**Background**

Builders of wafer tools need a station at the tool's front wall that takes a closed 300 mm wafer box, opens it and offers the 25 wafers to the robot inside. Plants that still run 200 mm wafers also set down open cassettes. The product is a FOUP load port with a lift-off adapter for 200 mm cassettes.

**Goals**

- Open a box within 15 s of the start command, without letting room air in.
- Count the wafers and report any that stick out.
- Fit and remove the adapter by hand, without tools. A vacuum wand hangs beside the port.
- Docking and door closing push with no more than 75 N where a hand can reach. Stronger moves stop when a hand enters.
- 80,000 openings a year with one service.
- Unit cost below €7,000 at 300 a year.

**Constraints**

- SEMI E15.1 (load height 900 ±10 mm), E57 and E62.
- Box up to 9 kg. Its door weighs 1.2 kg, is up to 25 mm thick, and needs 1.7 N m at each of two latch keys.
- The wafer axis is 236 mm before the seal plane at set-down and 166 mm when docked. The seal plane lies 10 mm before the tool's wall.
- Tool opening: 376 mm wide from 260 to 878 mm above the floor, then 444 mm wide up to 1260 mm. M8 fixings at ±198 mm, 170, 550 and 1375 mm high.
- The next port stands 505 mm to the right, centre to centre. On the left, the wall is free up to 380 mm from the port's centre.
- Reach: at most 550 mm into the aisle and 120 mm into the tool. When open, the door and all it carries lie below load height.
- Mass up to 80 kg.
- Supplies: 24 V DC at 5 A, dry air at 0.5 MPa, vacuum at −60 kPa.
- Clean room, 15 to 30 °C, wiped with isopropanol. The tool holds a slight overpressure.

**Design reasoning**

## What the box asks for

Five moves follow each other: grip, dock 70 mm, unlatch, draw both doors back, sink them. The load cases are:

- the 9 kg box on three pins, with the clamp's pull on top
- 1.7 N m at each latch key
- the doors hanging behind the wall on one arm
- a hand in the way of any of these

Nothing that rubs may shed onto the wafers, so the drives go below them or inside a closed door cover.

## Getting the door out of the robot's way

The box's door is up to 25 mm thick. The light curtain that guards the opening stands behind the window frame, and its beam ends 24.5 mm behind the seal plane. The doors must come back at least 49.5 mm, or they would break that beam as they sink. I take 50 mm. The wafer sensor on the door then reaches 112 mm behind the seal plane, which is 102 mm behind the wall. A 370 mm lift brings that sensor's top from 1244.5 to 874.5 mm, below load height.

| Choice | Taken | Weighed | Why it loses |
|---|---|---|---|
| Door path | Straight back, then down | Tilt about a pivot on the lift | To stay in the tool's opening when sunk, the pivot can't sit below 630 mm. Clearing 49.5 mm at the lower edge takes 10°, and the wafer sensor at the top then reaches some 160 mm behind the wall |
| Door seal | 2 mm air gap | Rubbing gasket | It wears beside the wafers; the tool's overpressure already blows outward |
| Dock screw | Tr8, 8 mm lead | Tr8, 2 mm lead | 130 N at the same motor torque, and it can't be pushed back by hand |
| Lift screw | Ball screw, 10 mm lead | Trapezoidal, 4 mm lead | 1500 rpm for 100 mm/s, and 59 km of nut travel a year on sliding threads |
| Key drive | One motor and a link | A motor for each key | A second motor, screw and pair of sensors, against the cost aim |
| Frame | Milled plates, bolted | Cast upright | A large pattern for 300 a year, and the faces still need milling |

## Pushing gently enough for a hand

**Dock.** The motor's shaft is the lead screw. At 0.45 A it gives 90 N mm. With a pitch radius of 3.5 mm, a 20° helix and 6° of friction, it stalls at 90 / 3.5 / tan 26° = 53 N. Its encoder backs the stage off after a lost step.

**Door.** Air is on hand, so a 20 mm cylinder moves the door. At 0.5 MPa it would shut with 157 N. A regulator holds that stroke at 0.2 MPa: 0.2 × 314 mm² = 63 N. Opening would pull with 118 N, so a second regulator holds it at 0.25 MPa: 0.25 × 236 mm² = 59 N.

**Lift.** It is rated at 250 N, so force can't make it safe. A light curtain of 14 mm resolution covers the opening. Its relay cuts the lift driver's permit and the supply of a spring-applied brake. The brake holds 1 N m, against 250 N × 10 mm / 2π = 0.4 N m from the load.

## Turning two keys with one motor

A stepper drives an 8 × 2 mm ball screw through a belt and a 70 N mm torque limiter. The screw pushes a link at 70 × 2π × 0.85 / 2 = 187 N. Rollers on two cranks run in upright slots of the link. The lever is 20 mm at both ends of the quarter turn and 28.3 mm midway, so each key gets at least 93.5 N × 20 mm = 1.87 N m, less the friction of link and rollers. If one key sticks, the limiter caps it at 5.3 N m.

Two suction cups hold the box's door against the port's.

## Gripping a box or a cassette on the same pins

Three hardened pins carry the box. A swivelling air cylinder raises a pawl, turns it 90° and pulls down. At 0.5 MPa it would rise with 157 N and pull with 100 N, and nothing would stop it for a hand. Regulators in the valve manifold's outlets hold it to 0.2 MPa × 314 mm² = 63 N up and 0.3 MPa × 201 mm² = 60 N down. Check valves keep the grip if air fails. They sit before the regulators, so the full 0.5 MPa still opens them.

The adapter has the same three grooves as a box, and a ledge for the pawl. It lifts off by two handles. Two sprung studs pass the cassette's presence to switches in the stage.

## A flat back that carries everything

A 12 mm upright takes the tool's bolts. Side frames, a base plate and a foot plate make the cabinet in front of it. The lift rails stand on bars in the cabinet, and a 20 mm wide beam reaches the door's arm through a 24 mm slot. Windows in the plates and pockets in the door body hold the mass down.

The deck is 470 mm wide, which leaves 35 mm to a neighbour of the same width. The wand hangs on a wall strip of its own at the left. With its face level with the upright's back, the strip's folded edges would stand 30 mm inside the tool's wall. So it stands before the wall, screwed to the upright's edge on 2 mm spacers that keep it clear of the deck's side.

## Made without large tools

At 300 a year, plate and sheet need no dies, so the money goes into bought guides and screws.

| Pieces | Material | Process and what it asks |
|---|---|---|
| Upright, base plate, door body | Aluminium 6061-T6 | Milled, both faces cut alike so that they stay flat; anodised |
| Stage, saddle, arm, rod bracket | Aluminium 6061-T6 | Milled; related seats cut in one set-up |
| Deck cover, cabinet cover | Aluminium 5052-H32 | Laser-cut and bent, with relief notches at flange ends; the deck is welded; painted |
| Fascia, window guard, wall strip | Stainless 304, mirror | Laser-cut and folded |
| Kinematic pins, latch keys | Stainless 420 | Turned, hardened, ground; rounded inside corners |
| Key link | Stainless 304 | Laser-cut; the roller slots are milled |
| Cassette guides, reader lid | Acetal | Milled |
| Suction cups | Silicone | Moulded; parting line behind the lip |
| Door cover gasket | Closed-cell foam | Die-cut |
| Circuit boards | FR4 | Etched and soldered |

Bought parts include rails, ball screws, motors, cylinders, valves, sensors, light curtain, relays, drag chains and connectors.

## Order of assembly

1. Bolt the frame together, then fit the wired control panel and the piped valve panel.
2. Fit the lift screw, its rails and the retract unit. Let the ball nut find its line before tightening it.
3. Fit the dock drive and saddle, and lay the stage's lines through the dock's drag chain. Then fit the deck cover and the stage.
4. Build the door on the bench and set it into the window from behind. A gauge standing on the pins aligns it once; dowels bring it back after service.
5. Lay the door's lines through the lift's drag chain. Screw on the wall strip from behind, before the port is bolted to the tool, then close the covers. Build the adapter and set it on.

## Check against the brief

| Target | Verdict |
|---|---|
| Load height 900 ±10 mm | Met: 900 mm |
| Wafer axis at 236 and 166 mm | Met: the dock travels 70 mm between them |
| Seal plane 10 mm before the wall; M8 fixings | Met: the upright's back lies 10 mm behind the seal plane, with six M8 screws at ±198 mm, 170, 550 and 1375 mm high |
| Tool opening | Missed: outside the opening, the service plate's connectors stand 21 mm behind the wall's front face, about 110 mm above the floor. The service plate must move up into the opening, to a place beside the arm's way and below the sunk door that has to be worked out. So has the way of the wand's vacuum hose, which finds 18 mm between its union and the wall. The rest fits: the door is 365 mm wide and its arm sinks to 291 mm above the floor. The window frame, 438 mm wide, ends at 879 mm; with a lower lip as wide as the others it would end at 878 mm, just where the opening narrows. The wall strip's edges end 0.5 mm before the wall |
| 9 kg box, E57 and E62, wiping, 15 to 30 °C | To be tested |
| Open within 15 s | To be tested; the moves add up to 0.9 + 2.3 + 2.0 + 0.6 + 3.7 = 9.5 s |
| Keep room air out | To be tested |
| Wafer count, protruding wafers | To be tested; sensor on the door, upright light beam at the window |
| Adapter without tools; wand | Met: it rests on the pins; the wand hangs at the left |
| Dock and door push at most 75 N | Met: 53 N and 63 N of thrust |
| Stronger moves stop for a hand | Open: the curtain stops the lift, but a hand can get there first. At 2 m/s it covers 20 mm in the curtain's own 10 ms, and the latch keys sink 50 − 7 − 24.5 = 18.5 mm behind the beam. The stopping time of relay and brake has to be worked out, and the curtain moved forward to suit; if it comes to stand before the seal plane, it must be muted while a docked box fills the opening. The latch's link (187 N) runs inside the door cover, but the keys turn in the open before the port's door, so the controller must turn them only with a box docked. The clamp (63 N up, 60 N down) and the door's opening stroke (59 N) stay below 75 N; whether that grip and that door pull are enough has to be tested |
| 1.7 N m at each key | To be tested: 1.87 N m at the shortest lever, before friction |
| 505 mm pitch; 380 mm at the left | Met: 470 mm wide; the strip ends 343 mm from the centre |
| 550 mm into the aisle | Met: 489 mm, at the reader's lid |
| 120 mm into the tool | Met: 102 mm |
| Open door below load height | Met: 874.5 mm |
| 80 kg | To be weighed; estimated at 65 kg |
| 5 A supply | Met: the branches add up to 3.8 A while running. At switch-on the drives' limiter passes at most 3 A, and the other branches take 1.5 A: 3 + 1.5 = 4.5 A. A limiter for 5 A would let 6.5 A through. The drives need only 2.3 A; whether they start up behind the limiter has to be tested |
| Air at 0.5 MPa, vacuum at −60 kPa | Met: no stroke needs more than 0.5 MPa; two 40 mm cups pull 2 × 0.06 × 1257 = 151 N, against the 59 N that draws the doors back |
| 80,000 openings, one service | To be tested; the plain dock nut travels 11 km a year |
| €7,000 | Not costed, and a priced parts list is due before release; served by plate and sheet without dies, one drive for both keys, and a dock motor whose shaft is the screw |

These weak spots stay open:

- The side beams don't see a hand that comes from above between stage and upright, where the gap closes to 8 mm. Only the low thrust and the encoder's back-off protect it. The buyer has yet to say whether that will do; if not, the gap needs a beam of its own.
- The dock screw doesn't lock, so the stage holds its place only under power. If the buyer wants an open box to stay put in a power cut, the dock needs a brake.
- Key torque has only a tenth to spare, and friction takes part of that. If it takes too much, the limiter must be set above 70 N mm; the motor gives 90.
- A box door 25 mm thick passes the light curtain's beam with 0.5 mm to spare. The tolerances of stops and arm have to be added up; if they come to more, the retract stroke must grow.
- The air gap keeps the tool clean only while its overpressure lasts. How the tool reports its loss is a question for the buyer.

## Connectors that foul the wall

The model that follows still has the service plate below the opening. That holds up its release, because the port won't seat until the plate has moved.

design.py (build123d, millimetres) builds the pieces and their assembly, and ends with product, the parts list, where each made piece names the folder of its shop programs. Its other words: bodies: what moves as one, the first standing still; joins: how the copies of a body hold; joints: a tree, each at 0 in the pose drawn; stops: copies that meet at the end of a range; loops: pins that close a linkage; couples: gears, screws, belts and cables; followers: pushed along until they touch; springs: their two ends; order: each copy with the way it comes from, and how far; show: about six seconds of the product at work; stands: false if it is held, hung or bolted down; mounted: what a wall, door or bench holds; along: threaded on before the wire is fixed; part_of: the larger machine; carries: the load of its use; yearly: how many are made in a year; spec: the ratings, loads, sizes and flows of such a product; drives: what moves each axis; tools: tool points with their payload; unit: two parts of one bought reducer or screw; harnesses: wires and cables with their ends, holds and runs, cut to length. Part 1 of 10:

FILE: design.py
"""Load port for 300 mm wafer boxes, with a lift-off adapter for 200 mm cassettes."""

import math
from functools import cache
from itertools import product as every
from typing import NamedTuple

from build123d import *


UP, DOWN, FRONT, REAR, LEFT, RIGHT = (Vector(v) for v in ((0, 0, 1), (0, 0, -1), (0, -1, 0), (0, 1, 0), (-1, 0, 0), (1, 0, 0)))
ZERO = Vector(0, 0, 0)
LOW, HIGH = (Align.CENTER, Align.CENTER, Align.MIN), (Align.CENTER, Align.CENTER, Align.MAX)
CUT = Mode.SUBTRACT

# Metric screws, by thread diameter
PITCH = {2.5: 0.45, 3: 0.5, 4: 0.7, 5: 0.8, 6: 1, 8: 1.25, 12: 1.75}
CLEAR = {2.5: 2.9, 3: 3.4, 4: 4.5, 5: 5.5, 6: 6.6, 8: 9}
CAP_HEAD = {3: 5.5, 4: 7, 5: 8.5, 6: 10, 8: 13}
COUNTERBORE = {3: 6.5, 4: 8, 5: 10, 6: 11, 8: 15}
KEY_AF = {2.5: 2, 3: 2.5, 4: 3, 5: 4, 6: 5, 8: 6}
FLAT_HEAD = 2.24  # ISO 10642: head diameter over thread diameter
RELIEF = {4: (3, 1.6), 6: (4.6, 1.6), 8: (6.2, 2)}  # DIN 76 thread relief, short: diameter and width
ROOT_R, UNDERCUT_W = 0.5, 1.6  # inside corners of hardened pieces; the undercut at a ground shoulder


def both(half, middle=0):
    return (middle - half, middle + half)


def row(pitch, count, middle=0):
    return tuple(middle + pitch * (k - (count - 1) / 2) for k in range(count))


def spots(x, y, z):
    """Every point that these coordinates give; each is one number or several."""
    return [Vector(p) for p in every(*[v if isinstance(v, tuple) else (v,) for v in (x, y, z)])]


def ring(centre, d, angles, first, second):
    """Points on a bolt circle, at angles counted from the direction first toward second."""
    return [Vector(centre) + (first * math.cos(math.radians(a)) + second * math.sin(math.radians(a))) * d / 2 for a in angles]


def on(points, way=UP, along=None, at=ZERO):
    """A place at each point, with its z along way and its x along along; at is the datum of the points."""
    along = along or (REAR if abs(way.X) > 0.99 else RIGHT - way * way.X)
    return [Plane(at + p, x_dir=along, z_dir=way).location for p in points]


def bore(points, way, d, depth, at=ZERO):
    """Holes into a face that looks along way."""
    with Locations(*on(points, way, at=at)):
        Cylinder(d / 2, depth, align=HIGH, mode=CUT)


def boss(points, way, d, height):
    with Locations(*on(points, way)):
        Cylinder(d / 2, height, align=LOW)


def blind_thread(points, way, m, depth, at=ZERO):
    """Tapped holes, drilled three pitches deeper than their thread."""
    bore(points, way, m, depth, at)
    bore(points, way, round(m - PITCH[m], 1), depth + 3 * PITCH[m], at)


class Screws(NamedTuple):
    """A pattern of screws. The points lie in the joint face, way points to the heads, grip is what they clamp, sink the counterbore."""

    kind: str
    m: float
    length: float
    points: list
    way: Vector
    grip: float
    sink: float = 0

    def heads(self, sunk=0):
        return [p + self.way * (self.grip - sunk) for p in self.points]

    def clear(self, at=ZERO):
        bore(self.heads(), self.way, CLEAR[self.m], self.grip, at)
        if self.sink:
            bore(self.heads(), self.way, COUNTERBORE[self.m], self.sink, at)
        if self.kind == "Flat":
            with Locations(*on(self.heads(), self.way, at=at)):
                Cone(self.m / 2, FLAT_HEAD * self.m / 2, (FLAT_HEAD - 1) * self.m / 2, align=HIGH, mode=CUT)

    def tap(self, at=ZERO, through=0):
        if through:
            bore(self.points, self.way, self.m, through, at)
        else:
            blind_thread(self.points, self.way, self.m, math.ceil(2 * (self.length - self.grip + self.sink + 1.5 * PITCH[self.m])) / 2, at)


class Guide(NamedTuple):
    """Catalogue sizes of a profile rail and its carriage."""

    rail_w: float
    rail_h: float
    waist: float
    pitch: float
    m: float
    sink: float
    height: float
    gap: float
    width: float
    length: float
    block: float
    holes_along: float
    holes_across: float
    deep: float

    def holes(self, centres, along, across):
        return [c + along * a + across * b for c in centres for a in both(self.holes_along / 2) for b in both(self.holes_across / 2)]


class Stepper(NamedTuple):
    """Catalogue sizes of a NEMA stepper motor."""

    side: float
    length: float
    holes: float
    hole: float
    deep: float
    pilot: float
    pilot_h: float
    shaft: float
    shaft_l: float


class BallScrew(NamedTuple):
    """Catalogue sizes of a ball screw, its machined ends and its flanged nut."""

    d: float
    lead: float
    thread: float
    journal: float
    journal_l: float
    drive: float
    drive_l: float
    tail: float
    tail_l: float
    nut: float
    nut_l: float
    flange: float
    flange_t: float
    flats: float
    circle: float
    m: float
    angles: tuple


class Support(NamedTuple):
    """Catalogue sizes of a block that carries one end of a ball screw."""

    width: float
    height: float
    axis: float
    length: float
    ears: float
    top: float
    across: float
    along: tuple
    m: float
    race: float
    race_l: float


class Stop(NamedTuple):
    """An end stop on a face that looks along way. The slide's edge comes as far as edge, and the bumper looks along toward."""

    edge: Vector
    way: Vector
    toward: Vector

    @property
    def foot(self):
        return self.edge - self.toward * (BUMPER_L + STOP_L / 2)

    @property
    def seat(self):
        return self.edge - self.toward * BUMPER_L + self.way * STOP_AXIS

    @property
    def screws(self):
        return Screws("Cap", 4, 16, [self.foot + self.way.cross(self.toward) * s for s in both(STOP_HOLES / 2)], self.way, STOP_EAR)


MINI_15 = Guide(15, 10, 12.6, 40, 3, 4.5, 16, 4, 32, 42.1, 26.7, 20, 25, 4)
RAIL_15 = Guide(15, 15, 11, 60, 4, 5.3, 28, 4.3, 34, 61.4, 39.4, 26, 26, 5)
NEMA_14 = Stepper(35, 34, 26, 3, 4, 22, 2, 5, 22)
NEMA_17 = Stepper(42.3, 34, 31, 3, 4.5, 22, 2, 8, 100)  # its shaft is the Tr8 x 8 screw of four starts, which a hand can drive back
NEMA_23 = Stepper(56.4, 56, 47.14, 5.1, 5, 38.1, 1.6, 8, 21)
SCREW_16 = BallScrew(16, 10, 460, 12, 44, 10, 15, 10, 11, 28, 57, 48, 10, 40, 38, 5, (0, 45, 135, 180, 225, 315))
SCREW_8 = BallScrew(8, 2, 75, 6, 30, 5, 16, 6, 9, 14, 16, 27, 4, 18, 21, 3, (30, 150, 210, 330))
BK12 = Support(60, 43, 25, 25, 35, 35, 46, both(6.5), 6, 19.8, 34)
BF12 = Support(60, 43, 25, 20, 35, 35, 46, (0,), 6, 26, 8)
EK6 = Support(42, 25, 13, 18, 20, 18, 30, (0,), 4, 11.4, 22)
EF6 = Support(42, 25, 13, 12, 20, 18, 30, (0,), 4, 17, 6)
SUPPORT_SETBACK = 2  # from a screw's shoulder to its fixed block
NUT_FLOAT = 0.5  # room in a ball nut's seat: the nut is set in line with its screw before it is tightened
BEARING_BORE, BEARING_D, BEARING_W, BEARING_SHOULDER = 6, 13, 5, 11  # 686; a shoulder of this bore touches its outer ring only
JOURNAL_D = BEARING_BORE + 0.005  # k5
BUMPER_D, LIFT_BUMPER_D, BUMPER_L, BUMPER_M, BUMPER_STUD = 10, 15, 10, 4, 8
STOP_W, STOP_L, STOP_H, STOP_EAR, STOP_POST, STOP_AXIS, STOP_HOLES, STOP_SET = 27, 10, 27, 8, 11, 21.5, 19, 0.75  # a stop block slides this far each way in its slots
PROX_L, PROX_W, PROX_HOLES, PROX_GAP = 28, 12, 18, 1.5  # proximity sensor; it looks sideways from its middle
PROX_LAP, PROX_SET = 0.5, 1  # the target's edge passes that spot this far before the end of travel; the sensor slides this far each way in its slots
EYE_M, EYE_L, COLLAR_H = 4, 16, 3  # threaded head of a light beam; the hexagon that it, or a switch, seats on
REED_L, REED_W, REED_H = 22, 5, 4  # a reed switch lies flush in its cylinder's groove
TUBE_D, ELBOW_THREAD, ELBOW_AXIS, ELBOW_REACH, ELBOW_D, FITTING_FLOOR = 4, 3.5, 12, 18.5, 10.5, 4  # push-in elbow, M5; where a tube ends in a straight fitting
NIPPLE_M, NIPPLE_THREAD, NIPPLE_WAY = 6, 5.5, RIGHT.rotate(Axis.Z, 157.5)  # DIN 71412 C, between two bolts of the lift nut's flange
NIPPLE_H, NIPPLE_HEAD = 12.5, Vector(4.5, 0, 8)
NIPPLE_AT = NIPPLE_WAY * SCREW_16.flange / 2 + DOWN * SCREW_16.flange_t / 2
LOCK_NUTS = {12: (22, 8, 1), 6: (12, 5, 0.75)}  # by journal: diameter, length, pitch
CIRCLIPS = {10: (9.6, 1, 14), 6: (5.7, 0.7, 9)}  # DIN 471, by shaft: groove, thickness, outside
RUNNING = 0.1  # play inside bought units
DOWEL_D, DOWEL_L, RAIL_PIN_D, RAIL_PIN_L, RAIL_PIN_SUNK = 5, 14, 3, 8, 5
DOWEL_TIGHT, RAIL_PIN_TIGHT = DOWEL_D - 0.02, RAIL_PIN_D - 0.02  # reamed under size where a pin is pressed in
DOWEL_DEEP, RAIL_PIN_DEEP = DOWEL_L / 2 + 1, RAIL_PIN_L - RAIL_PIN_SUNK + 1  # in the piece that slips onto them
DOWEL_SLIDE, DOWEL_SLOT_PLAY = 1.5, 0.02  # the second pin of a pair stands in a slot, with this room along and across it
RAIL_EDGE = (MINI_15.rail_w + RAIL_PIN_D) / 2  # from a miniature rail to the two pins that it is pushed against

# Carrier interface: SEMI E57 pins, E62 door, E15.1 load height
LOAD_Z, PORT_RISE, DOCKED_Y = 900, 166.5, 166
DOCK_STROKE = 70
PIN_SPOTS = spots(both(115), 80, 0) + spots(0, -120, 0)
PIN_D, PIN_H, PIN_FLANK_R, PIN_TOUCH_R, GROOVE_APEX = 12, 13, 15, 4.2, 14.5
DOOR_W, DOOR_H, DOOR_R, DOOR_GAP = 365, 307, 21, 2
KEY_X, KEY_L, KEY_W, KEY_BACK, KEY_TIP, KEY_TURN = 129, 13.5, 5, 3.5, 7, 90
REG_SPOTS = [Vector(-70, 0, 105), Vector(70, 0, -105)]
REG_D, REG_PROUD = 9, 11
RETRACT_STROKE, LIFT_STROKE = 50, 370

# Datums: each module's pieces are built round its own
PORT = Vector(0, 0, LOAD_Z + PORT_RISE)  # middle of the door's seal face
WAFER = Vector(0, -DOCKED_Y - DOCK_STROKE, LOAD_Z)  # wafer axis in the load plane, undocked
BASE = Vector(0, 0, 860)  # top of the base plate, under the seal face
FOOT = Vector(0, 0, 70)  # top of the foot plate

# Frame, from the floor
WIDTH, HEIGHT, PLATE_T = 470, 1400, 12
FACE = -2  # the upright's front
BACK = FACE + PLATE_T
FOOT_T, CABINET_Y, SIDE_X, SIDE_T, SIDE_NOSE_Y = 10, -280, 217, 10, -345
SIDE_IN, SIDE_OUT = both(SIDE_T / 2, SIDE_X)
SIDE_WINDOWS, SIDE_WINDOW_W = ((235, 270), (533, 286), (760, 110)), 220  # middle and height
BOTTOM, UNDER_BASE = FOOT.Z - FOOT_T, BASE.Z - PLATE_T
CABINET_MID = (CABINET_Y + FACE) / 2
WASHER = (8.4, 16, 1.6)  # ISO 7089 M8
TOOL_SCREWS = Screws("Cap", 8, 30, spots(both(198), BACK, (170, 550, 1375)), FRONT, PLATE_T + WASHER[2])  # into the tool's posts, outside the ways of door and drag chain; reached through the open cabinet and behind the fascia
DATUM_SLOT = (both(5), both(12, 230), 4.5)  # takes the tool's locating pin, and leaves the height to the feet
EYE_BOLT_HOLES, EYE_BOLT_M, EYE_BOLT_DEEP = spots(both(160), FACE + PLATE_T / 2, HEIGHT), 6, 15  # for lifting
FASCIA_POCKET = (both(145), (1306, 1388), 10)  # room behind the lamp board
FEET, FOOT_M, FOOT_H, FOOT_STUD = spots(both(180), (-35, -250), 0), 12, 28, 50
LIFT_SLOT_W, LIFT_SLOT_Z, SLOT_R = 24, (284, 744), 8
SIDE_SCREWS = Screws("Cap", 5, 16, spots(both(SIDE_X), FACE, row(175, 5, 460)), REAR, PLATE_T, 5.5)
FOOT_SCREWS = Screws("Cap", 5, 20, spots(both(SIDE_X), row(110, 3, CABINET_MID), 0), DOWN, FOOT_T)
BASE_SIDE_SCREWS = Screws("Cap", 5, 16, spots(both(SIDE_X), row(130, 3, -190), -PLATE_T), UP, PLATE_T, 5.5)
BASE_SCREWS = Screws("Cap", 5, 16, spots(both(60) + both(170), FACE, -PLATE_T / 2), REAR, PLATE_T, 5.5)
BASE_DOWELS = spots(both(115), FACE, -PLATE_T / 2)
BASE_KEYSEAT_D, BASE_KEYSEAT_W = 28, DOWEL_D + DOWEL_SLOT_PLAY  # the right dowel's slot in the plate's edge
BASE_KEYSEAT = BASE_DOWELS[1] + REAR * (BASE_KEYSEAT_D / 2 - DOWEL_DEEP)

# Window frame, guard and fascia, from PORT
WINDOW_W, WINDOW_H, WINDOW_R, FRAME_PLAY = 410, 349, 10, 0.1
FRAME_LIP, FRAME_LIP_LOW, FRAME_LIP_T = 14, 13, 4  # less below, where the tool's opening narrows
FRAME_SCREWS = Screws("Flat", 4, 10, spots(both((WINDOW_W + FRAME_LIP) / 2), BACK, row(120, 3)) + spots(both(100), BACK, both((WINDOW_H + FRAME_LIP) / 2)), REAR, FRAME_LIP_T)
JIG_D, JIG_Z = 4, -32.5  # for the setting gauge, which stands on the kinematic pins; it enters the frame and, through the rim, the body that carries the keys
JIG_FRAME_HOLES, JIG_DOOR_HOLES = spots(both(192), 0, JIG_Z), spots(both(177), 0, JIG_Z)
PAD_SPOTS, PAD_D, PAD_T, PAD_STEM, PAD_STEM_L = spots(both(160), 0, -161), 9.5, 1.5, 4, 6  # flush, so that a box comes right up to the seal face
PAD_GROOVE_D, PAD_GROOVES = 3.4, [both(0.55, z) for z in (-5.6, -3.6)]  # they leave rings that bite in the hole
BEAM_GROOVE = 4  # lets the wafer protrusion beam graze the seal face
SKIN_Y, SKIN_T, SKIN_W = -30, 1, 468
GUARD_BOTTOM, GUARD_TOP, GUARD_LIP = -203, 205.5, 9
OPENING_X, OPENING_TOP, CORNER_X, CORNER_Z, BEVEL = 215, 184, 181, 145, 10
GUARD_SLOT_W = 26
FASCIA_BOTTOM, FASCIA_TOP = 207, HEIGHT - PORT.Z
POST_X, POST_W = 229, 10
POST_SCREWS = Screws("Cap", 3, 25, spots(both(POST_X), FACE, row(150, 4, 60)), FRONT, FACE - SKIN_Y - SKIN_T, 9)  # from the front, so that the deck cover comes off a mounted port
GUARD_SCREWS = Screws("Button", 3, 6, spots(both(POST_X), SKIN_Y + SKIN_T, (-105, 154)), FRONT, SKIN_T)
FASCIA_SCREWS = Screws("Button", 3, 6, spots(both(POST_X), SKIN_Y + SKIN_T, (218, 243, 318)), FRONT, SKIN_T)
LAMP_Z, LAMP_PITCH, LAMP_W, LAMP_H, LAMP_PROUD, LAMP_RIM, LAMP_STANDOFF = 236, 33.7, 32, 31, 4, 2.5, 15
LAMP_COLOURS = ("Red", "Yellow", "Yellow", "Red", "White", "White", "Blue", "Blue")
LAMP_SPOTS = spots(row(LAMP_PITCH, len(LAMP_COLOURS)), SKIN_Y, LAMP_Z)
BOARD_T, BOARD_R, BOARD_HOLE = 1.6, 2, 3.2
LAMP_BOARD, LAMP_BOARD_HOLES = (290, 52), spots(both(99.5), both(21), 0)
LAMP_PINS, LAMP_PIN_D, LAMP_PIN_HOLE = both(5), 1, 1.2
LAMP_BOARD_Y = SKIN_Y + SKIN_T + LAMP_STANDOFF
BEAM_PLUGS, WINDOW_PLUGS = (-132, -50, 75, 132), both(116)  # the light beams' sockets along its lower edge
LAMP_SCREWS = Screws("Button", 3, 6, [Vector(p.X, SKIN_Y + SKIN_T, LAMP_Z + p.Y) for p in LAMP_BOARD_HOLES], FRONT, SKIN_T)
LAMP_BOARD_SCREWS = Screws("Button", 3, 6, [p + REAR * LAMP_STANDOFF for p in LAMP_SCREWS.points], REAR, BOARD_T)

# Deck, from BASE
DECK_Y, DECK_R, DECK_T, DECK_EDGE_R, SKIRT_T, SKIRT_H, BASE_INSET = -478, 70, 3, 2, 2, 154, 7
DECK_GAP_X, DECK_GAP_Y = 72, -314  # opening under the stage
DECK_PLATE_W, DECK_PLATE_Y = 301, -329
HOOD_W, HOOD_Y, HOOD_STANDOFF = 216, -92, 18
DECK_SCREWS = Screws("Flat", 3, 8, spots(both(160), row(150, 3, -219), 0), UP, DECK_T)
DECK_PLATE_SCREWS = Screws("Button", 3, 10, spots(both(145.5), row(150, 3, -165), 0), UP, DECK_T + SKIN_T)
HOOD_SPOTS = spots(both(60), -72, 0)
HOOD_SCREWS = Screws("Button", 3, 6, [p + UP * HOOD_STANDOFF for p in HOOD_SPOTS], UP, SKIN_T)
STUD_END = 6  # threaded end of a standoff
BUTTON_SPOTS, BUTTON_W, BUTTON_H, BUTTON_M, BUTTON_SEAT, BUTTON_TRAVEL = spots(both(181.5), -405, 0), 24, 18, 16, 4, 2
BUTTON_TOP, BUTTON_L, BUTTON_NUT = 2, 28, (19, 3)
BUTTON_TABS, BUTTON_TAB = spots(both(3.5), both(3.5), -BUTTON_L), (2.8, 0.5, 7)  # contact and lamp
PRESENCE_EYE, PRESENCE_SLOT = Vector(-189, -349, DECK_T / 2), (20, 13.5)
PINCH_SPOTS, PINCH_SLOT = spots(both(201), -25, 0), (13, 6)
RISER_SPOTS, RISER_D, RISER_BORE = spots(-216, -12, 0), 8, 6.4  # the fascia's cable rises here behind the guard, through a grommet
RISER_NOTCH_W, RISER_WAY = 14, (20, 30)  # the deck cover lifts off past it; its way through the side frame
FLOOR_Z = SKIRT_T - SKIRT_H
FLOOR_SCREWS = Screws("Flat", 3, 10, spots(both(SIDE_X), (-298, -334), FLOOR_Z), DOWN, SKIRT_T)
FLOOR_INSET, FLOOR_BACK, FLANGE, BEND_RELIEF = SKIRT_T + 0.5, CABINET_Y - 1, 15, (3, 6)  # flanges stiffen floor and cover; width and depth of the notch at their ends
COVER_T, COVER_TOP, COVER_FLANGE_W, COVER_LEDGE = 1.5, BASE.Z - SKIRT_H - 1, 360, 6  # the cabinet's cover slides in on a ledge of the foot plate
COVER_Y, COVER_FIXINGS = CABINET_Y - COVER_T, (140, 640)
CABINET_SCREWS = Screws("Button", 4, 10, spots(both(SIDE_X), CABINET_Y, COVER_FIXINGS), FRONT, COVER_T)
COVER_STUDS, COVER_STUD_M, COVER_STUD_D, COVER_STUD_L = spots(0, -17, COVER_FIXINGS), 4, 5, 4  # shoulder screws; slots in the cover's sides slide under their heads

# Light beams, from the floor
EYE_BLOCK_W, EYE_BLOCK_H, EYE_BLOCK_HOLES, BEAM_POCKET_Y = 28, 10, 18, 5
BEAM_BLOCKS = spots(0, BEAM_POCKET_Y, (869, 1278))
BEAM_POCKETS, BEAM_POCKET_W, BEAM_POCKET_R = ((836, 878), (1232, 1300)), 36, 3.5
PINCH_BLOCKS, PINCH_REACH = [Vector(p.X, FACE, 1252) for p in PINCH_SPOTS], FACE - PINCH_SPOTS[0].Y
BEAM_BLOCK_SCREWS = Screws("Cap", 3, 10, spots(both(EYE_BLOCK_HOLES / 2), 0, 0), FRONT, 2 * BEAM_POCKET_Y, 4.5)
PINCH_BLOCK_SCREWS = Screws("Cap", 3, 25, BEAM_BLOCK_SCREWS.points, FRONT, PINCH_REACH + 3.5, 6.5)
CURTAINS, CURTAIN = spots(both(196), BACK + FRAME_LIP_T, 0), (20, 13, 320)  # from PORT: a light curtain behind the frame covers the whole opening; the lift runs only while it is clear
CURTAIN_EAR, CURTAIN_OUTLET = (12, 3), 12  # length and thickness; the square boss that its lead leaves by
CURTAIN_SCREWS = Screws("Cap", 3, 8, spots(0, 0, both((CURTAIN[2] + CURTAIN_EAR[0]) / 2)), REAR, CURTAIN_EAR[1])
WINDOW_LEADS, WINDOW_LEAD_D = spots(both((WINDOW_W + FRAME_LIP) / 2), BACK + FRAME_LIP_T, 15), 4.5  # its leads come through here, behind the guard
PRESENCE_TOP = Vector(16, -12, 1260)  # this beam sees a box on the stage; a cassette is sensed by the adapter's studs
PRESENCE_WAY = (PRESENCE_TOP - BASE - PRESENCE_EYE).normalized()
PRESENCE_BLOCK_H = 12
PRESENCE_LOW = BASE + PRESENCE_EYE - PRESENCE_WAY * ((PRESENCE_EYE.Z + PLATE_T + PRESENCE_BLOCK_H / 2) / PRESENCE_WAY.Z)
RECEIVER_SCREWS = Screws("Cap", 3, 25, spots((13, 23), FACE - PRESENCE_TOP.Y, 0), FRONT, 20)
EMITTER_SCREWS = Screws("Cap", 3, 16, spots(both(6), -16, PRESENCE_BLOCK_H / 2), DOWN, PRESENCE_BLOCK_H, 2)

# Dock drive, from BASE
DOCK_RAIL_X, DOCK_RAIL_L, DOCK_RAIL_HOLES, DOCK_CARRIAGE_Y = 36, 220, 6, (-278, -180)
DOCK_RAIL_Y = (sum(DOCK_CARRIAGE_Y) + DOCK_STROKE) / 2
DOCK_MOTOR, DOCK_LEAD, DOCK_BRACKET_W, DOCK_BRACKET_T = Vector(0, -310, -38), 8, 50, 10
DOCK_STARTS, DOCK_ENCODER_D = 4, 30
DOCK_SLOT_W, DOCK_SLOT_Y = 42, (-295, -97)
MINI_SIDE = (MINI_15.width + PROX_W) / 2 + PROX_GAP  # from a rail to the sensor beside it
DOCK_RAIL_SCREWS = Screws("Cap", 3, 12, spots(both(DOCK_RAIL_X), row(MINI_15.pitch, DOCK_RAIL_HOLES, DOCK_RAIL_Y), 0), UP, MINI_15.rail_h, MINI_15.sink)
DOCK_RAIL_PINS = spots(-DOCK_RAIL_X - RAIL_EDGE, both(60, DOCK_RAIL_Y), 0)
MINI_EDGE = MINI_15.block / 2 - PROX_LAP  # from a carriage at its end of travel to the sensor that sees the edge of its steel block
DOCK_SENSORS = spots(DOCK_RAIL_X + MINI_SIDE, (DOCK_CARRIAGE_Y[0] - MINI_EDGE, DOCK_CARRIAGE_Y[1] + DOCK_STROKE + MINI_EDGE), 0)
DOCK_SENSOR_SCREWS = Screws("Cap", 3, 16, [p + REAR * s for p in DOCK_SENSORS for s in both(PROX_HOLES / 2)], UP, PROX_W, 3)
DOCK_BRACKET_SCREWS = Screws("Cap", 4, 16, spots(both(7), DOCK_BRACKET_T / 2, -PLATE_T - DOCK_MOTOR.Z), UP, PLATE_T, 4.5)
DOCK_MOTOR_SCREWS = Screws("Cap", 3, 10, spots(both(NEMA_17.holes / 2), 0, both(NEMA_17.holes / 2)), REAR, DOCK_BRACKET_T, 3.5)
DOCK_NUT_D, DOCK_NUT_L, DOCK_FLANGE_D, DOCK_FLANGE_T, DOCK_NUT_CIRCLE, DOCK_NUT_ANGLES = 10.2, 15, 22, 3.5, 16, (45, 135, 225, 315)
DOCK_NUT_HOLES = ring(ZERO, DOCK_NUT_CIRCLE, DOCK_NUT_ANGLES, RIGHT, REAR)

# Stage, from WAFER
STAGE_W, STAGE_Y, STAGE_R, STAGE_TOP, STAGE_H, STAGE_EDGE = 247, (-162, 156), 30, -4, 28, 0.4
STAGE_T, STAGE_WALL = 12, 4
STAGE_UNDER = STAGE_TOP - STAGE_T
SADDLE_W, SADDLE_Y, SADDLE_T = 106, (-58, 72), 8  # the plate on the dock carriages
SADDLE_UNDER = STAGE_UNDER - SADDLE_T
SHOULDER_X, SHOULDER_W, SHOULDER_H = -DOCK_RAIL_X - MINI_15.width / 2, 3, 3  # two shoulders under it bear on the datum sides of the pinned rail's carriages
SHOULDER_Y, SADDLE_RELIEF_R = ((-55, -29), (55, 69)), 7
DOCK_BEAM_W, DOCK_BEAM_T = 30, 12
DOCK_NUT = Vector(0, -54, BASE.Z + DOCK_MOTOR.Z - LOAD_Z)
DOCK_BEAM_FOOT = DOCK_NUT.Z - 27
PIN_FOOT_D, PIN_PILOT, PIN_PILOT_L, PIN_M, PIN_FLATS, PIN_LEAD_IN = 16, 8, 3, 6, 14, 0.6
CLAMP_Y, CLAMP_RISE, CLAMP_TURN = 46, 12, 90
CLAMP_SIDE, CLAMP_L, CLAMP_HOLES, CLAMP_BORE, CLAMP_ROD, CLAMP_PISTON = 36, 84, 26, 20, 12, (-50, -22)
CLAMP_BOLTS = spots(both(CLAMP_HOLES / 2), both(CLAMP_HOLES / 2), 0)
CLAMP_PORTS = [Vector(CLAMP_SIDE / 2, y, z) for z in (-75, -57) for y in both(-7)]  # both turns, up and down
CLAMP_GRIP, CLAMP_GROOVES = 10, row(7.5, 3)  # the lift at which the pawl bears on a carrier's ledge
CLAMP_REEDS = [Vector(-CLAMP_SIDE / 2, y, sum(CLAMP_PISTON) / 2 + rise) for y, rise in zip(CLAMP_GROOVES, (0, CLAMP_GRIP, CLAMP_RISE))]  # parked, gripping and raised, each within 0.5
VANE_REED = Vector(-CLAMP_SIDE / 2, CLAMP_GROOVES[-1], -72)  # made when the pawl has turned right round
DOCK_STOP = Stop(Vector(0, CLAMP_Y + CLAMP_SIDE / 2 - DOCKED_Y, -PLATE_T), DOWN, FRONT)  # from BASE: the clamp cylinder meets it when docked
UNDOCK_BUMPER = Vector(0, DOCK_BRACKET_T, 19.5)  # in the dock bracket: the beam meets it
PAWL_L, PAWL_W, PAWL_Z, PAWL_STEM, PAWL_STEM_L, PAWL_PIN_Z = 28, 9.5, (2, 8), 7, 10, -1.5
CROSS_PIN_D, CROSS_PIN_L = 2, 12
CHEEK_SPOTS, CHEEK = spots(both(19.5), CLAMP_Y, STAGE_TOP), (9, 16, 10)
SWITCH_M, SWITCH_L, SWITCH_TIP, SWITCH_FREE, SWITCH_PRESSED, SWITCH_TRAVEL = 8, 18, 2, 6, 3, 5  # plunger switches
SIDE_PADS, FRONT_PADS, STUD_SPOTS = spots(both(90), 48, 0), spots(both(29), -120, 0), spots(both(58.5), 48, 0)
SADDLE_SCREWS = Screws("Cap", 3, 8, MINI_15.holes(spots(both(DOCK_RAIL_X), tuple(y - WAFER.Y for y in DOCK_CARRIAGE_Y), SADDLE_UNDER), REAR, RIGHT), UP, SADDLE_T, 3.5)
DOCK_BEAM_SCREWS = Screws("Cap", 4, 12, spots(both(9), DOCK_NUT.Y + DOCK_BEAM_T / 2, SADDLE_UNDER), UP, SADDLE_T, 4.5)
DOCK_NUT_SCREWS = Screws("Cap", 3, 16, ring(DOCK_NUT, DOCK_NUT_CIRCLE, DOCK_NUT_ANGLES, RIGHT, UP), REAR, DOCK_BEAM_T)
CLAMP_SCREWS = Screws("Cap", 4, 10, spots(both(CLAMP_HOLES / 2), both(CLAMP_HOLES / 2, CLAMP_Y), SADDLE_UNDER), UP, SADDLE_T, 4.5)
STAGE_SCREWS = Screws("Flat", 5, 20, spots(both(DOCK_RAIL_X), (-14, 28), STAGE_UNDER), UP, STAGE_T)
STAGE_PINS = spots(both(DOCK_RAIL_X), 14, STAGE_UNDER)  # locate the stage on the saddle
CHEEK_SCREWS = Screws("Cap", 3, 12, spots(0, both(4), 0), DOWN, STAGE_T, 4.5)

# Tag reader in the black housing, from WAFER
HOUSING_W, HOUSING_Y, HOUSING_H, HOUSING_R, HOUSING_WALL = 154, -242, 26, 8, 13
LID_W, LID_Y, LID_T, LID_EDGE_R = 160, (-243, -128), 3, 1
READER_AT, READER = Vector(0, -203, STAGE_TOP), (110, 44, 14)
READER_LEAD = Vector(-50, STAGE_Y[0], -21)
LID_REAR_SCREWS = Screws("Button", 3, 8, spots(both(40), -132, STAGE_TOP), UP, LID_T)
LID_STAGE_SCREWS = Screws("Flat", 3, 8, spots(both(33), -145, STAGE_TOP) + spots(both(75), -152, STAGE_TOP), UP, LID_T)
LID_SCREWS = Screws("Flat", 3, 8, spots(both(72.5), -184.5, STAGE_TOP) + spots(both(28.5), -235.5, STAGE_TOP), UP, LID_T)
READER_SCREWS = Screws("Flat", 3, 8, spots((-46, -33, 33), -208.5, STAGE_TOP), UP, LID_T)
HOUSING_SCREWS = Screws("Cap", 4, 12, spots(both(71), STAGE_Y[0], -23), REAR, STAGE_WALL)

# Cassette adapter, from WAFER
ADAPTER_W, ADAPTER_Y, ADAPTER_R, ADAPTER_TOP, ADAPTER_T = 253, (-132, 151), 36, 22, 7
ADAPTER_UNDER = ADAPTER_TOP - ADAPTER_T
NOTCH_X, NOTCH_Y, THROAT_X, THROAT_Y, THROAT_END, NOTCH_R = 64.5, 124, 26, 87, 15, 5  # room for the robot's hand and the clamp
SHOE_W, SHOE_EDGE, GROOVE_W, GROOVE_RUN = 44, 5, 20, (0.78, 1.2)  # a grooved shoe over each pin; its ends are shares of the pin's distance from the axis
GROOVE_WALL = GROOVE_APEX - GROOVE_W / 2
SKID_X, SKID_Y, RIB_Y, RIB_UNDER, RIB_R = 101.5, -72, (0, 35), 7, 6.5  # two skids carry the handles, the rib between them the clamp's pull
SPARE_HOLES, STUD_VENTS = spots(both(59) + both(69), -84.5, ADAPTER_TOP), [p + Vector(0, -10, ADAPTER_TOP) for p in STUD_SPOTS]
SEAT_H = 4  # the cassette stands this far above the plate
CROSS_AT, CROSS, CROSS_EAR, CROSS_GROOVE = Vector(0, 53.5, ADAPTER_TOP), (86, 25, 6), (5.5, 10), 4
LONG_AT, LONG, LONG_RIB, LONG_LIP, LONG_LEAD_IN = Vector(38, -68, ADAPTER_TOP), (29.5, 72, 10), 17, 5, 1.5
SIDE_AT, SIDE_BLOCK, SIDE_RIB, SIDE_CORNER = Vector(87, 97.5, ADAPTER_TOP), (31, 26, 8), 11, 8
END_AT, END_BLOCK, END_RIB = Vector(66.5, 139.5, ADAPTER_TOP), (34, 10, 8), 23
ROUND_POSTS, ROUND_POST_D, ROUND_POST_H = spots(both(58), 95, ADAPTER_TOP), 10, 8
CROSS_SCREWS = Screws("Cap", 3, 8, spots(both(32), both(7.8), 0), UP, CROSS[2], 3.5)
LONG_SCREWS = Screws("Cap", 4, 12, spots(8, (18, 53), 0), UP, LONG[2], 4.5)
SIDE_BLOCK_SCREWS = Screws("Cap", 3, 10, spots(SIDE_BLOCK[0] - SIDE_RIB / 2, (5, 21), 0), UP, SIDE_BLOCK[2], 3.5)
END_BLOCK_SCREWS = Screws("Cap", 3, 10, spots((5, 15), END_BLOCK[1] / 2, 0), UP, END_BLOCK[2], 3.5)
ROUND_POST_SCREWS = Screws("Cap", 3, 10, [ZERO], UP, ROUND_POST_H, 3.5)
SENSOR_PAD_D, SENSOR_PAD_H, SENSOR_PAD_THREAD, SENSOR_PAD_FLATS = 7, ADAPTER_UNDER - SWITCH_TIP, 7.5, (6, 3.5)
SIDE_PAD_SCREWS = Screws("Cap", 3, 10, [p + UP * ADAPTER_UNDER for p in SIDE_PADS], UP, ADAPTER_T, 3)
FRONT_PAD_STEM, FRONT_PAD_STEM_L = 4, 4  # pressed into the plate
FRONT_PAD_W, FRONT_PAD_Y = 13, (-4, 11)  # long enough to land on its switch when the adapter is set down too far forward; the shoe beside it keeps it straight
LEDGE_Y, LEDGE_TOP, LEDGE_WING_W, LEDGE_WING_Y, LEDGE_WING_T = 36, PAWL_Z[0] + CLAMP_GRIP, 78, (8, 33), 4
LEDGE_LEAD_IN = 4  # slides off the clamp's cheeks when the adapter is set down too far back
LEDGE_SCREWS = Screws("Flat", 3, 10, spots(both(33), (14, 26), RIB_UNDER), DOWN, LEDGE_WING_T)
HANDLE_Y, HANDLE_Z, HANDLE_D, HANDLE_REACH = 60, 14, 12, 29
SPIGOT_D, SPIGOT_L, SPIGOT_NECK = 8, 16, (7, 4.2)  # the set screw's tip stands in the neck
SPIGOT_PLAY = 1  # the holes take up the welded handle's error; the set screws press the spigots against their tops
HANDLE_SCREWS = Screws("Set", 4, 10, spots(both((ADAPTER_W - SPIGOT_L) / 2), both(HANDLE_Y), 0), DOWN, -0.5)  # go in with thread-locker
BUSH_D, BUSH_L, BUSH_FLANGE, BUSH_FLANGE_T, BUSH_FLOOR, BUSH_HOLE = 10, 15, 12.5, 2, 3, 3.1
BUSH_END = ADAPTER_TOP - BUSH_L
STUD_D, STUD_TOP, STUD_HEAD_L, STUD_STEM, STUD_TRAVEL = 7, 30, 8, 3, 4.5  # it can sink a little below the cassette's seat
CLIP_GROOVE, CLIP_D, CLIP_T = 2.3, 6, 0.6  # DIN 6799
CLIP_GROOVE_Z = (BUSH_END - CLIP_T - 0.1, BUSH_END)
SPRING_D, SPRING_WIRE, SPRING_FREE, SPRING_COILS = 5, 0.3, 15, 10  # soft enough for an empty cassette
SPRING_Z = (BUSH_END + BUSH_FLOOR, STUD_TOP - STUD_HEAD_L)
STUD_SHANK, STUD_SHOULDER = 4.1, SPRING_Z[0] + STUD_TRAVEL  # guides the spring, and lands on the bush's floor

# Port door, from PORT
RIM_T, RIM_OPENING, DOOR_FACE, DOOR_FACE_T = 4, (313, 272, 13), (306, 266, 10), 3
DOOR_BACK = RIM_T + PLATE_T
RIM_SCREWS = Screws("Button", 3, 8, spots(row(149, 3), RIM_T, both(148)), FRONT, RIM_T, 2)
FACE_SCREWS = Screws("Flat", 2.5, 8, spots(both(100), RIM_T, both(120)), FRONT, DOOR_FACE_T)
CUP_D, CUP_FOOT_D, CUP_T, CUP_H, CUP_LIP = 40, 26, 1.5, 5.5, 0.6  # pressed flat, the lip lies below the seal face
REG_FLANGE_T, REG_FLATS, REG_SHOULDER, REG_M, REG_THREAD = 2, 16, 11, 8, 11.5
REG_SEAT = 0.8 * CUP_T - RIM_T  # with its shoulder tight on the holder, the pin's flange squeezes the cup's foot by a fifth
REG_BORE, REG_BORE_TOP, REG_VENT_D, REG_VENT_Z = 2.5, 1.5, 1.5, 0.1  # the vents stay open behind a box's door
HOLDER_D, HOLDER_L, HOLDER_CIRCLE, HOLDER_ANGLES, PORT_M = 44, 18, 36, (0, 120, 240), 5
HOLDER_WAYS = (LEFT, RIGHT)  # where each holder's first screw lies
ELBOW_WAYS = (DOWN.rotate(Axis.Y, 70), UP)  # and where its tube leaves
HOLDER_SCREWS = Screws("Flat", 2.5, 8, [p for c, w in zip(REG_SPOTS, HOLDER_WAYS) for p in ring(c + REAR * RIM_T, HOLDER_CIRCLE, HOLDER_ANGLES, w, UP)], FRONT, DOOR_FACE_T)
KEY_NECK, KEY_EDGE_R = KEY_W - 0.1, 1
KEY_SPOTS, KEY_BOSS, KEY_BOSS_Y, KEY_COLLAR, KEY_FLANGE = spots(both(KEY_X), 0, 0), 17, 0.5, 8, (42, 22, 6)

# Key drive, from PORT
KEY_BEARING_Y = (3, DOOR_BACK + KEY_FLANGE[2] - BEARING_W)
KEY_SPACER_L, KEY_RETAINER_T, KEY_FLANGE_R = KEY_BEARING_Y[1] - KEY_BEARING_Y[0] - BEARING_W, 1, 3
CRANK_Y, CRANK_T, CRANK_W, CRANK_HUB = DOOR_BACK + KEY_FLANGE[2], 7, 14, KEY_RETAINER_T + 0.5
CRANK_PIN_Y, KEY_END_D = CRANK_Y + CRANK_HUB + CRANK_T / 2, BEARING_BORE - 0.02
KEY_PIN_WAY = RIGHT.rotate(Axis.Z, -KEY_TURN / 2)
KEY_UNDERCUT = (-KEY_BEARING_Y[0] - UNDERCUT_W, -KEY_BEARING_Y[0])
LINK_Z, LINK_T, LINK_W, LINK_PAD_W, LINK_PAD_Z, LINK_CARRIAGES = 20, 5, 14, 104, (-24, 18), 68
ROLLER_D, ROLLER_W, ROLLER_COLLAR, ROLLER_M, ROLLER_STUD = 10, 6, 1, 5, 6  # a sealed cam follower on each crank; it goes in with thread-locker
LINK_SLOT_W, LINK_EYE_W = ROLLER_D + 0.05, 22
LINK_SHIFT = LINK_Z * math.tan(math.radians(KEY_TURN / 2))
LATCH_STROKE = round(2 * LINK_SHIFT)
CRANK_R = math.hypot(LINK_Z, LINK_SHIFT)
CLUTCH_D, CLUTCH_L, CLUTCH_SLIP = 20, 12, 70  # in the motor's pulley; it slips at this many N mm, and the link stops short of its sensor
LINK = Vector(LINK_SHIFT, DOOR_BACK + MINI_15.height, LINK_Z)
SHORT_RAIL_L, SHORT_RAIL_HOLES = 156, 4
LATCH_SCREW = Vector(42, DOOR_BACK + EK6.axis, 62)  # the shoulder; the thread runs to the left
YOKE_W, YOKE_FOOT_T = 14, 8
LATCH_NUT = Vector(LINK.X + YOKE_W / 2, LATCH_SCREW.Y, LATCH_SCREW.Z)
LATCH_FIXED, LATCH_FREE = LATCH_SCREW + RIGHT * (SUPPORT_SETBACK + EK6.length / 2), LATCH_SCREW + LEFT * (SCREW_8.thread + EF6.race_l / 2)
BELT_PITCH, BELT_W, BELT_CENTRES, PULLEY_TEETH, PULLEY_D, PULLEY_L, PULLEY_HUB, PULLEY_X = 2, 6, 44, 20, 16, 16, 7, 73
PULLEY_R, BELT_LAND, BELT_BACK = PULLEY_TEETH * BELT_PITCH / (2 * math.pi), 0.25, 0.4
BELT_TOOTH_R, TOOTH_CIRCLE = 0.55, PULLEY_R - 0.4  # GT2: the teeth are round, with their centres on this radius
LATCH_MOTOR_RISE, LATCH_BRACKET_T, LATCH_BRACKET_W, LATCH_BRACKET_FOOT = 8, 6, 38, 34
BELT_TAKE_UP, SHAFT_FLAT = 1.5, 0.5  # the bracket slides this far each way in its slots; the pulleys' set screws bear on flats
BELT_WAY = Vector(0, LATCH_MOTOR_RISE, math.sqrt(BELT_CENTRES**2 - LATCH_MOTOR_RISE**2)) / BELT_CENTRES
LATCH_MOTOR = Vector(66, LATCH_SCREW.Y, LATCH_SCREW.Z) + BELT_WAY * BELT_CENTRES
LATCH_SENSORS = spots(both(LINK_CARRIAGES / 2 + LINK_SHIFT + MINI_EDGE), DOOR_BACK, LINK_Z - MINI_SIDE)
KEY_BLOCK_SCREWS = Screws("Cap", 3, 12, spots(both(15), DOOR_BACK, 0), REAR, KEY_FLANGE[2] + KEY_RETAINER_T)
LATCH_RAIL_SCREWS = Screws("Cap", 3, 12, spots(row(MINI_15.pitch, SHORT_RAIL_HOLES), DOOR_BACK, LINK_Z), REAR, MINI_15.rail_h, MINI_15.sink)
LATCH_RAIL_PINS = spots(both(MINI_15.pitch), DOOR_BACK, LINK_Z - RAIL_EDGE)
LATCH_STOPS = [Stop(Vector(-way.X * (LINK_PAD_W / 2 + LINK_SHIFT), DOOR_BACK, LINK_Z + LINK_PAD_Z[0] + BUMPER_D / 2), REAR, way) for way in (RIGHT, LEFT)]
LINK_SCREWS = Screws("Cap", 3, 8, MINI_15.holes(spots(both(LINK_CARRIAGES / 2), 0, 0), RIGHT, UP), REAR, LINK_T)
YOKE_SCREWS = Screws("Cap", 4, 12, spots(0, LINK_T, both(8)), REAR, YOKE_FOOT_T)
LATCH_NUT_SCREWS = Screws("Cap", 3, 10, ring(LATCH_NUT - LINK, SCREW_8.circle, SCREW_8.angles, UP, REAR), RIGHT, SCREW_8.flange_t)
LATCH_SUPPORT_SCREWS = Screws("Cap", 4, 25, spots((LATCH_FIXED.X, LATCH_FREE.X), DOOR_BACK, both(EK6.across / 2, LATCH_SCREW.Z)), REAR, EK6.ears)
LATCH_BRACKET_SCREWS = Screws("Cap", 4, 10, spots(28, DOOR_BACK - LATCH_MOTOR.Y, both(11)), REAR, 4)
LATCH_MOTOR_SCREWS = Screws("Cap", 3, 6, spots(0, both(NEMA_14.holes / 2), both(NEMA_14.holes / 2)), RIGHT, LATCH_BRACKET_T, 3.2)

PULLEY_SCREW = Screws("Set", 3, 5, spots(PULLEY_HUB / 2, NEMA_14.shaft / 2 - SHAFT_FLAT, 0), REAR, 5)  # goes in with thread-locker
LATCH_SENSOR_SCREWS = Screws("Cap", 3, 16, [p + RIGHT * s for p in LATCH_SENSORS for s in both(PROX_HOLES / 2)], REAR, PROX_W, 3)
TEE_AT, TEE_EAR, TEE_FOOT = Vector(3, RIM_T + HOLDER_L + ELBOW_AXIS, -30), Vector(10, 0, -21), 21  # shares the vacuum between the cups
TEE_SCREW = Screws("Cap", 3, 25, spots((TEE_AT + TEE_EAR).X, DOOR_BACK, (TEE_AT + TEE_EAR).Z), REAR, TEE_FOOT)
DOOR_POCKET_DEEP = 8
DOOR_POCKETS = (((-135, -50), (-108, -30)), ((50, 135), (-72, -30)), ((-135, -50), (34, 72)), ((102, 135), (34, 108)), ((-25, 40), (34, 125)))  # under the face plate, to save weight

# Door cover and mapper, from PORT
DOOR_COVER_W, DOOR_COVER_H, DOOR_STANDOFF = 344, 266, 40
GASKET_W, GASKET_T, GASKET_SET = 5, 3, 2  # closed-cell foam under the cover's edge: wide, free and squeezed
DOOR_STANDOFFS = spots(both(145), DOOR_BACK, both(105))
DOOR_COVER_SCREWS = Screws("Button", 4, 8, [p + REAR * DOOR_STANDOFF for p in DOOR_STANDOFFS], REAR, COVER_T)
BRACKET_T, PANEL_T = 3, 4  # sheet that is tapped M3, and M4
MAPPER_AT, MAPPER, MAPPER_LEG = Vector(0, DOOR_BACK, 160), (64, 40, 18), 26
MAPPER_BRACKET_SCREWS = Screws("Button", 4, 8, spots(both(20), 0, -19), REAR, BRACKET_T)
MAPPER_SCREWS = Screws("Cap", 3, 16, spots(both(26), 30, 0), UP, MAPPER[2], 5)
MAPPER_GROMMET, GROMMET_D, GROMMET_RIM, GROMMET_BORE = Vector(-46, DOOR_BACK + 8, (DOOR_COVER_H - COVER_T) / 2), 7, 1.5, 3.6  # in a notch of the cover's top

# Lift, from the floor
LIFT_RAIL_X, LIFT_RAIL_L, LIFT_RAIL_HOLES, LIFT_CARRIAGES = 110, 530, 9, 80
SLED_W, SLED_H = 260, 150
LIFT_SPARE = 1  # from each end of the stroke to its bumpers, so that the door's height can be taught to the gauge
BAR_W, BAR_H, BAR_L, BAR_SHOULDER = 20, 30, LIFT_STROKE + SLED_H + 2 * (BUMPER_L + LIFT_SPARE), 3
SLED = Vector(0, FACE - BAR_H - RAIL_15.height, 695)  # middle of the lift plate's back, door up
BARS = spots(both(LIFT_RAIL_X), FACE, SLED.Z - LIFT_STROKE / 2)
BAR_SCREWS = Screws("Cap", 6, 16, spots(0, 0, both(90) + both(210)), REAR, PLATE_T, 6.5)
BAR_DOWELS = spots(0, 0, both(150))  # only the right bar is dowelled: the left one is set to it
LIFT_RAIL_SCREWS = Screws("Cap", 4, 16, spots(0, -BAR_H, row(RAIL_15.pitch, LIFT_RAIL_HOLES)), FRONT, RAIL_15.rail_h, RAIL_15.sink)
LIFT_STOP_W, LIFT_STOP_Y, LIFT_STOP_SEAT = 26, (-73, -0.5), FRONT * (BAR_H + RAIL_15.height + PLATE_T / 2)  # a plate on each end of the bars; its bumper meets the lift plate's edge
LIFT_STOP_SCREWS = [Screws("Cap", 5, 16, spots(0, (-8, -22), way.Z * BAR_L / 2), way, PLATE_T, 5.5) for way in (DOWN, UP)]
SPINDLE = Vector(55, FACE - PLATE_T - BK12.axis, 274)  # the lift screw's shoulder
SCREW_BASE_W, SCREW_BASE_Z, LIFT_MOTOR_Z, LIFT_BRACKET_T, BRAKE_D, BRAKE_L = 80, (-84, 478), -94, 10, 56, 29
COUPLING_D, COUPLING_L, COUPLING_HUB = 32, 40, 13
ENCODER_D, ENCODER_L = 40, 14  # behind the brake
LIFT_FIXED_Z, LIFT_FREE_Z = -SUPPORT_SETBACK - BK12.length / 2, SCREW_16.thread + BF12.race_l / 2
SCREW_BASE_SCREWS = Screws("Cap", 5, 16, spots(both(32), BK12.axis + PLATE_T, (-55, 190, 435)), FRONT, PLATE_T, 5.5)
SCREW_BASE_DOWELS = spots(32, BK12.axis + PLATE_T, (40, 390))
LIFT_SUPPORT_SCREWS = Screws("Cap", 6, 45, spots(both(BK12.across / 2), BK12.axis, (*(LIFT_FIXED_Z + s for s in BK12.along), LIFT_FREE_Z)), FRONT, BK12.ears)
LIFT_BRACKET_SCREWS = Screws("Cap", 5, 20, spots(both(34), BK12.axis + PLATE_T / 2, SCREW_BASE_Z[0]), DOWN, LIFT_BRACKET_T)
LIFT_MOTOR_SCREWS = Screws("Cap", 5, 12, spots(both(NEMA_23.holes / 2), both(NEMA_23.holes / 2), LIFT_MOTOR_Z), DOWN, NEMA_23.deep)
DOWELS = [at + p for at, points in ((BASE, BASE_DOWELS), (BARS[1], BAR_DOWELS), (SPINDLE, SCREW_BASE_DOWELS)) for p in points]  # all that stand in the upright

# Lift carriage and retract slide, from SLED
LIFT_NUT, NUT_BLOCK = Vector(SPINDLE.X, SPINDLE.Y - SLED.Y, -25), (54, 41, 35)
SHELF_W, SHELF_L, SHELF_T, SHELF_TOP = 124, 180, 15, -55
RETRACT_RAIL_X, RETRACT_CARRIAGE_Y = 40, (-156, -98)
RETRACT_RAIL_Y = (sum(RETRACT_CARRIAGE_Y) + RETRACT_STROKE) / 2
SLIDE_W, SLIDE_Y, SLIDE_T, SLIDE_UNDER = 116, (-172, -82), 8, SHELF_TOP + MINI_15.height
RAM_Z, RAM_SIDE, RAM_L, RAM_HOLES, RAM_ROD, RAM_NOSE, RAM_PORT = 47, 35.5, 97, 22, 10, 6, 6  # compact cylinder 20 x 60, ISO 21287
RAM_SPARE = 5  # stroke left over at each end, so that the bumpers stop the slide and set the door flush
RAM_TIP = RAM_L + RAM_NOSE + RAM_SPARE + RETRACT_STROKE
RAM_BORE, RAM_CAP, RAM_BOLTS = 20, 12, spots(both(RAM_HOLES / 2), both(RAM_HOLES / 2), 0)
RAM_PORTS = spots(0, -RAM_SIDE / 2, (RAM_PORT, RAM_L - RAM_PORT))
SPEED_D, SPEED_L, SPEED_NEEDLES, SPEED_SEAT = 10, 44, (11, 23), 14  # a speed controller in each port: one needle meters in, one out
RAM_REEDS = spots(-RAM_SIDE / 2, 0, both(RETRACT_STROKE / 2, RAM_L / 2))
ROD_END = -PLATE_T - RAM_TIP
ROD_BRACKET_T, SPOOL_D, SPOOL_NECK, SPOOL_FLANGE, SPOOL_FLOAT = 8, 15, 9, 3, 0.5  # the rod's spool floats in a fork, so that the rails put no side load on it
SPOOL_L = ROD_BRACKET_T + 2 * SPOOL_FLANGE
SPOOL_GROOVE = both((ROD_BRACKET_T + RUNNING) / 2, SPOOL_L / 2)
BEAM_W, BEAM_H, BEAM_UNDER, BEAM_END = 20, 50, SLIDE_UNDER + SLIDE_T, DOOR_BACK - SLED.Y
BEAM_Z, BEAM_TOP, BEAM_NOSE = BEAM_UNDER + BEAM_H / 2, BEAM_UNDER + BEAM_H, ROD_END - SPOOL_FLANGE
BEAM_WINDOW = ((-40, BEAM_W / 2 + 3), (BEAM_UNDER - 3, BEAM_TOP + 10), 5)  # in the lift plate: the beam passes with the door's lines beside and on it
GUSSET_T, GUSSET_L, GUSSET_TOP, GUSSET_TIP = 8, 110, 10, 18
GUSSET_X = (SHELF_W + GUSSET_T) / 2
GUSSET_SCREWS = Screws("Cap", 4, 16, spots(both(GUSSET_X), -PLATE_T, (-40, -18, 0)), REAR, PLATE_T, 4.5)
GUSSET_SIDE_SCREWS = [Screws("Cap", 4, 16, spots(way.X * SHELF_W / 2, row(40, 3, -70), SHELF_TOP - SHELF_T / 2), way, GUSSET_T) for way in (LEFT, RIGHT)]
SHELF_DOWELS = spots(both(56.5), -PLATE_T, SHELF_TOP - SHELF_T / 2)
SLED_SCREWS = Screws("Cap", 4, 16, RAIL_15.holes(spots(both(LIFT_RAIL_X), 0, both(LIFT_CARRIAGES / 2)), UP, RIGHT), FRONT, PLATE_T)
NUT_BLOCK_SCREWS = Screws("Cap", 5, 20, spots(both(21, LIFT_NUT.X), 0, (LIFT_NUT.Z + 9, LIFT_NUT.Z + 27)), FRONT, PLATE_T)
LIFT_NUT_SCREWS = Screws("Cap", 5, 20, ring(LIFT_NUT, SCREW_16.circle, SCREW_16.angles, RIGHT, REAR), DOWN, SCREW_16.flange_t)
SHELF_SCREWS = Screws("Cap", 6, 16, spots(both(18) + both(40), -PLATE_T, SHELF_TOP - SHELF_T / 2), REAR, PLATE_T, 6.5)
RETRACT_RAIL_SCREWS = Screws("Cap", 3, 12, spots(both(RETRACT_RAIL_X), row(MINI_15.pitch, SHORT_RAIL_HOLES, RETRACT_RAIL_Y), SHELF_TOP), UP, MINI_15.rail_h, MINI_15.sink)
RETRACT_RAIL_PINS = spots(RETRACT_RAIL_X + RAIL_EDGE, both(MINI_15.pitch, RETRACT_RAIL_Y), SHELF_TOP)
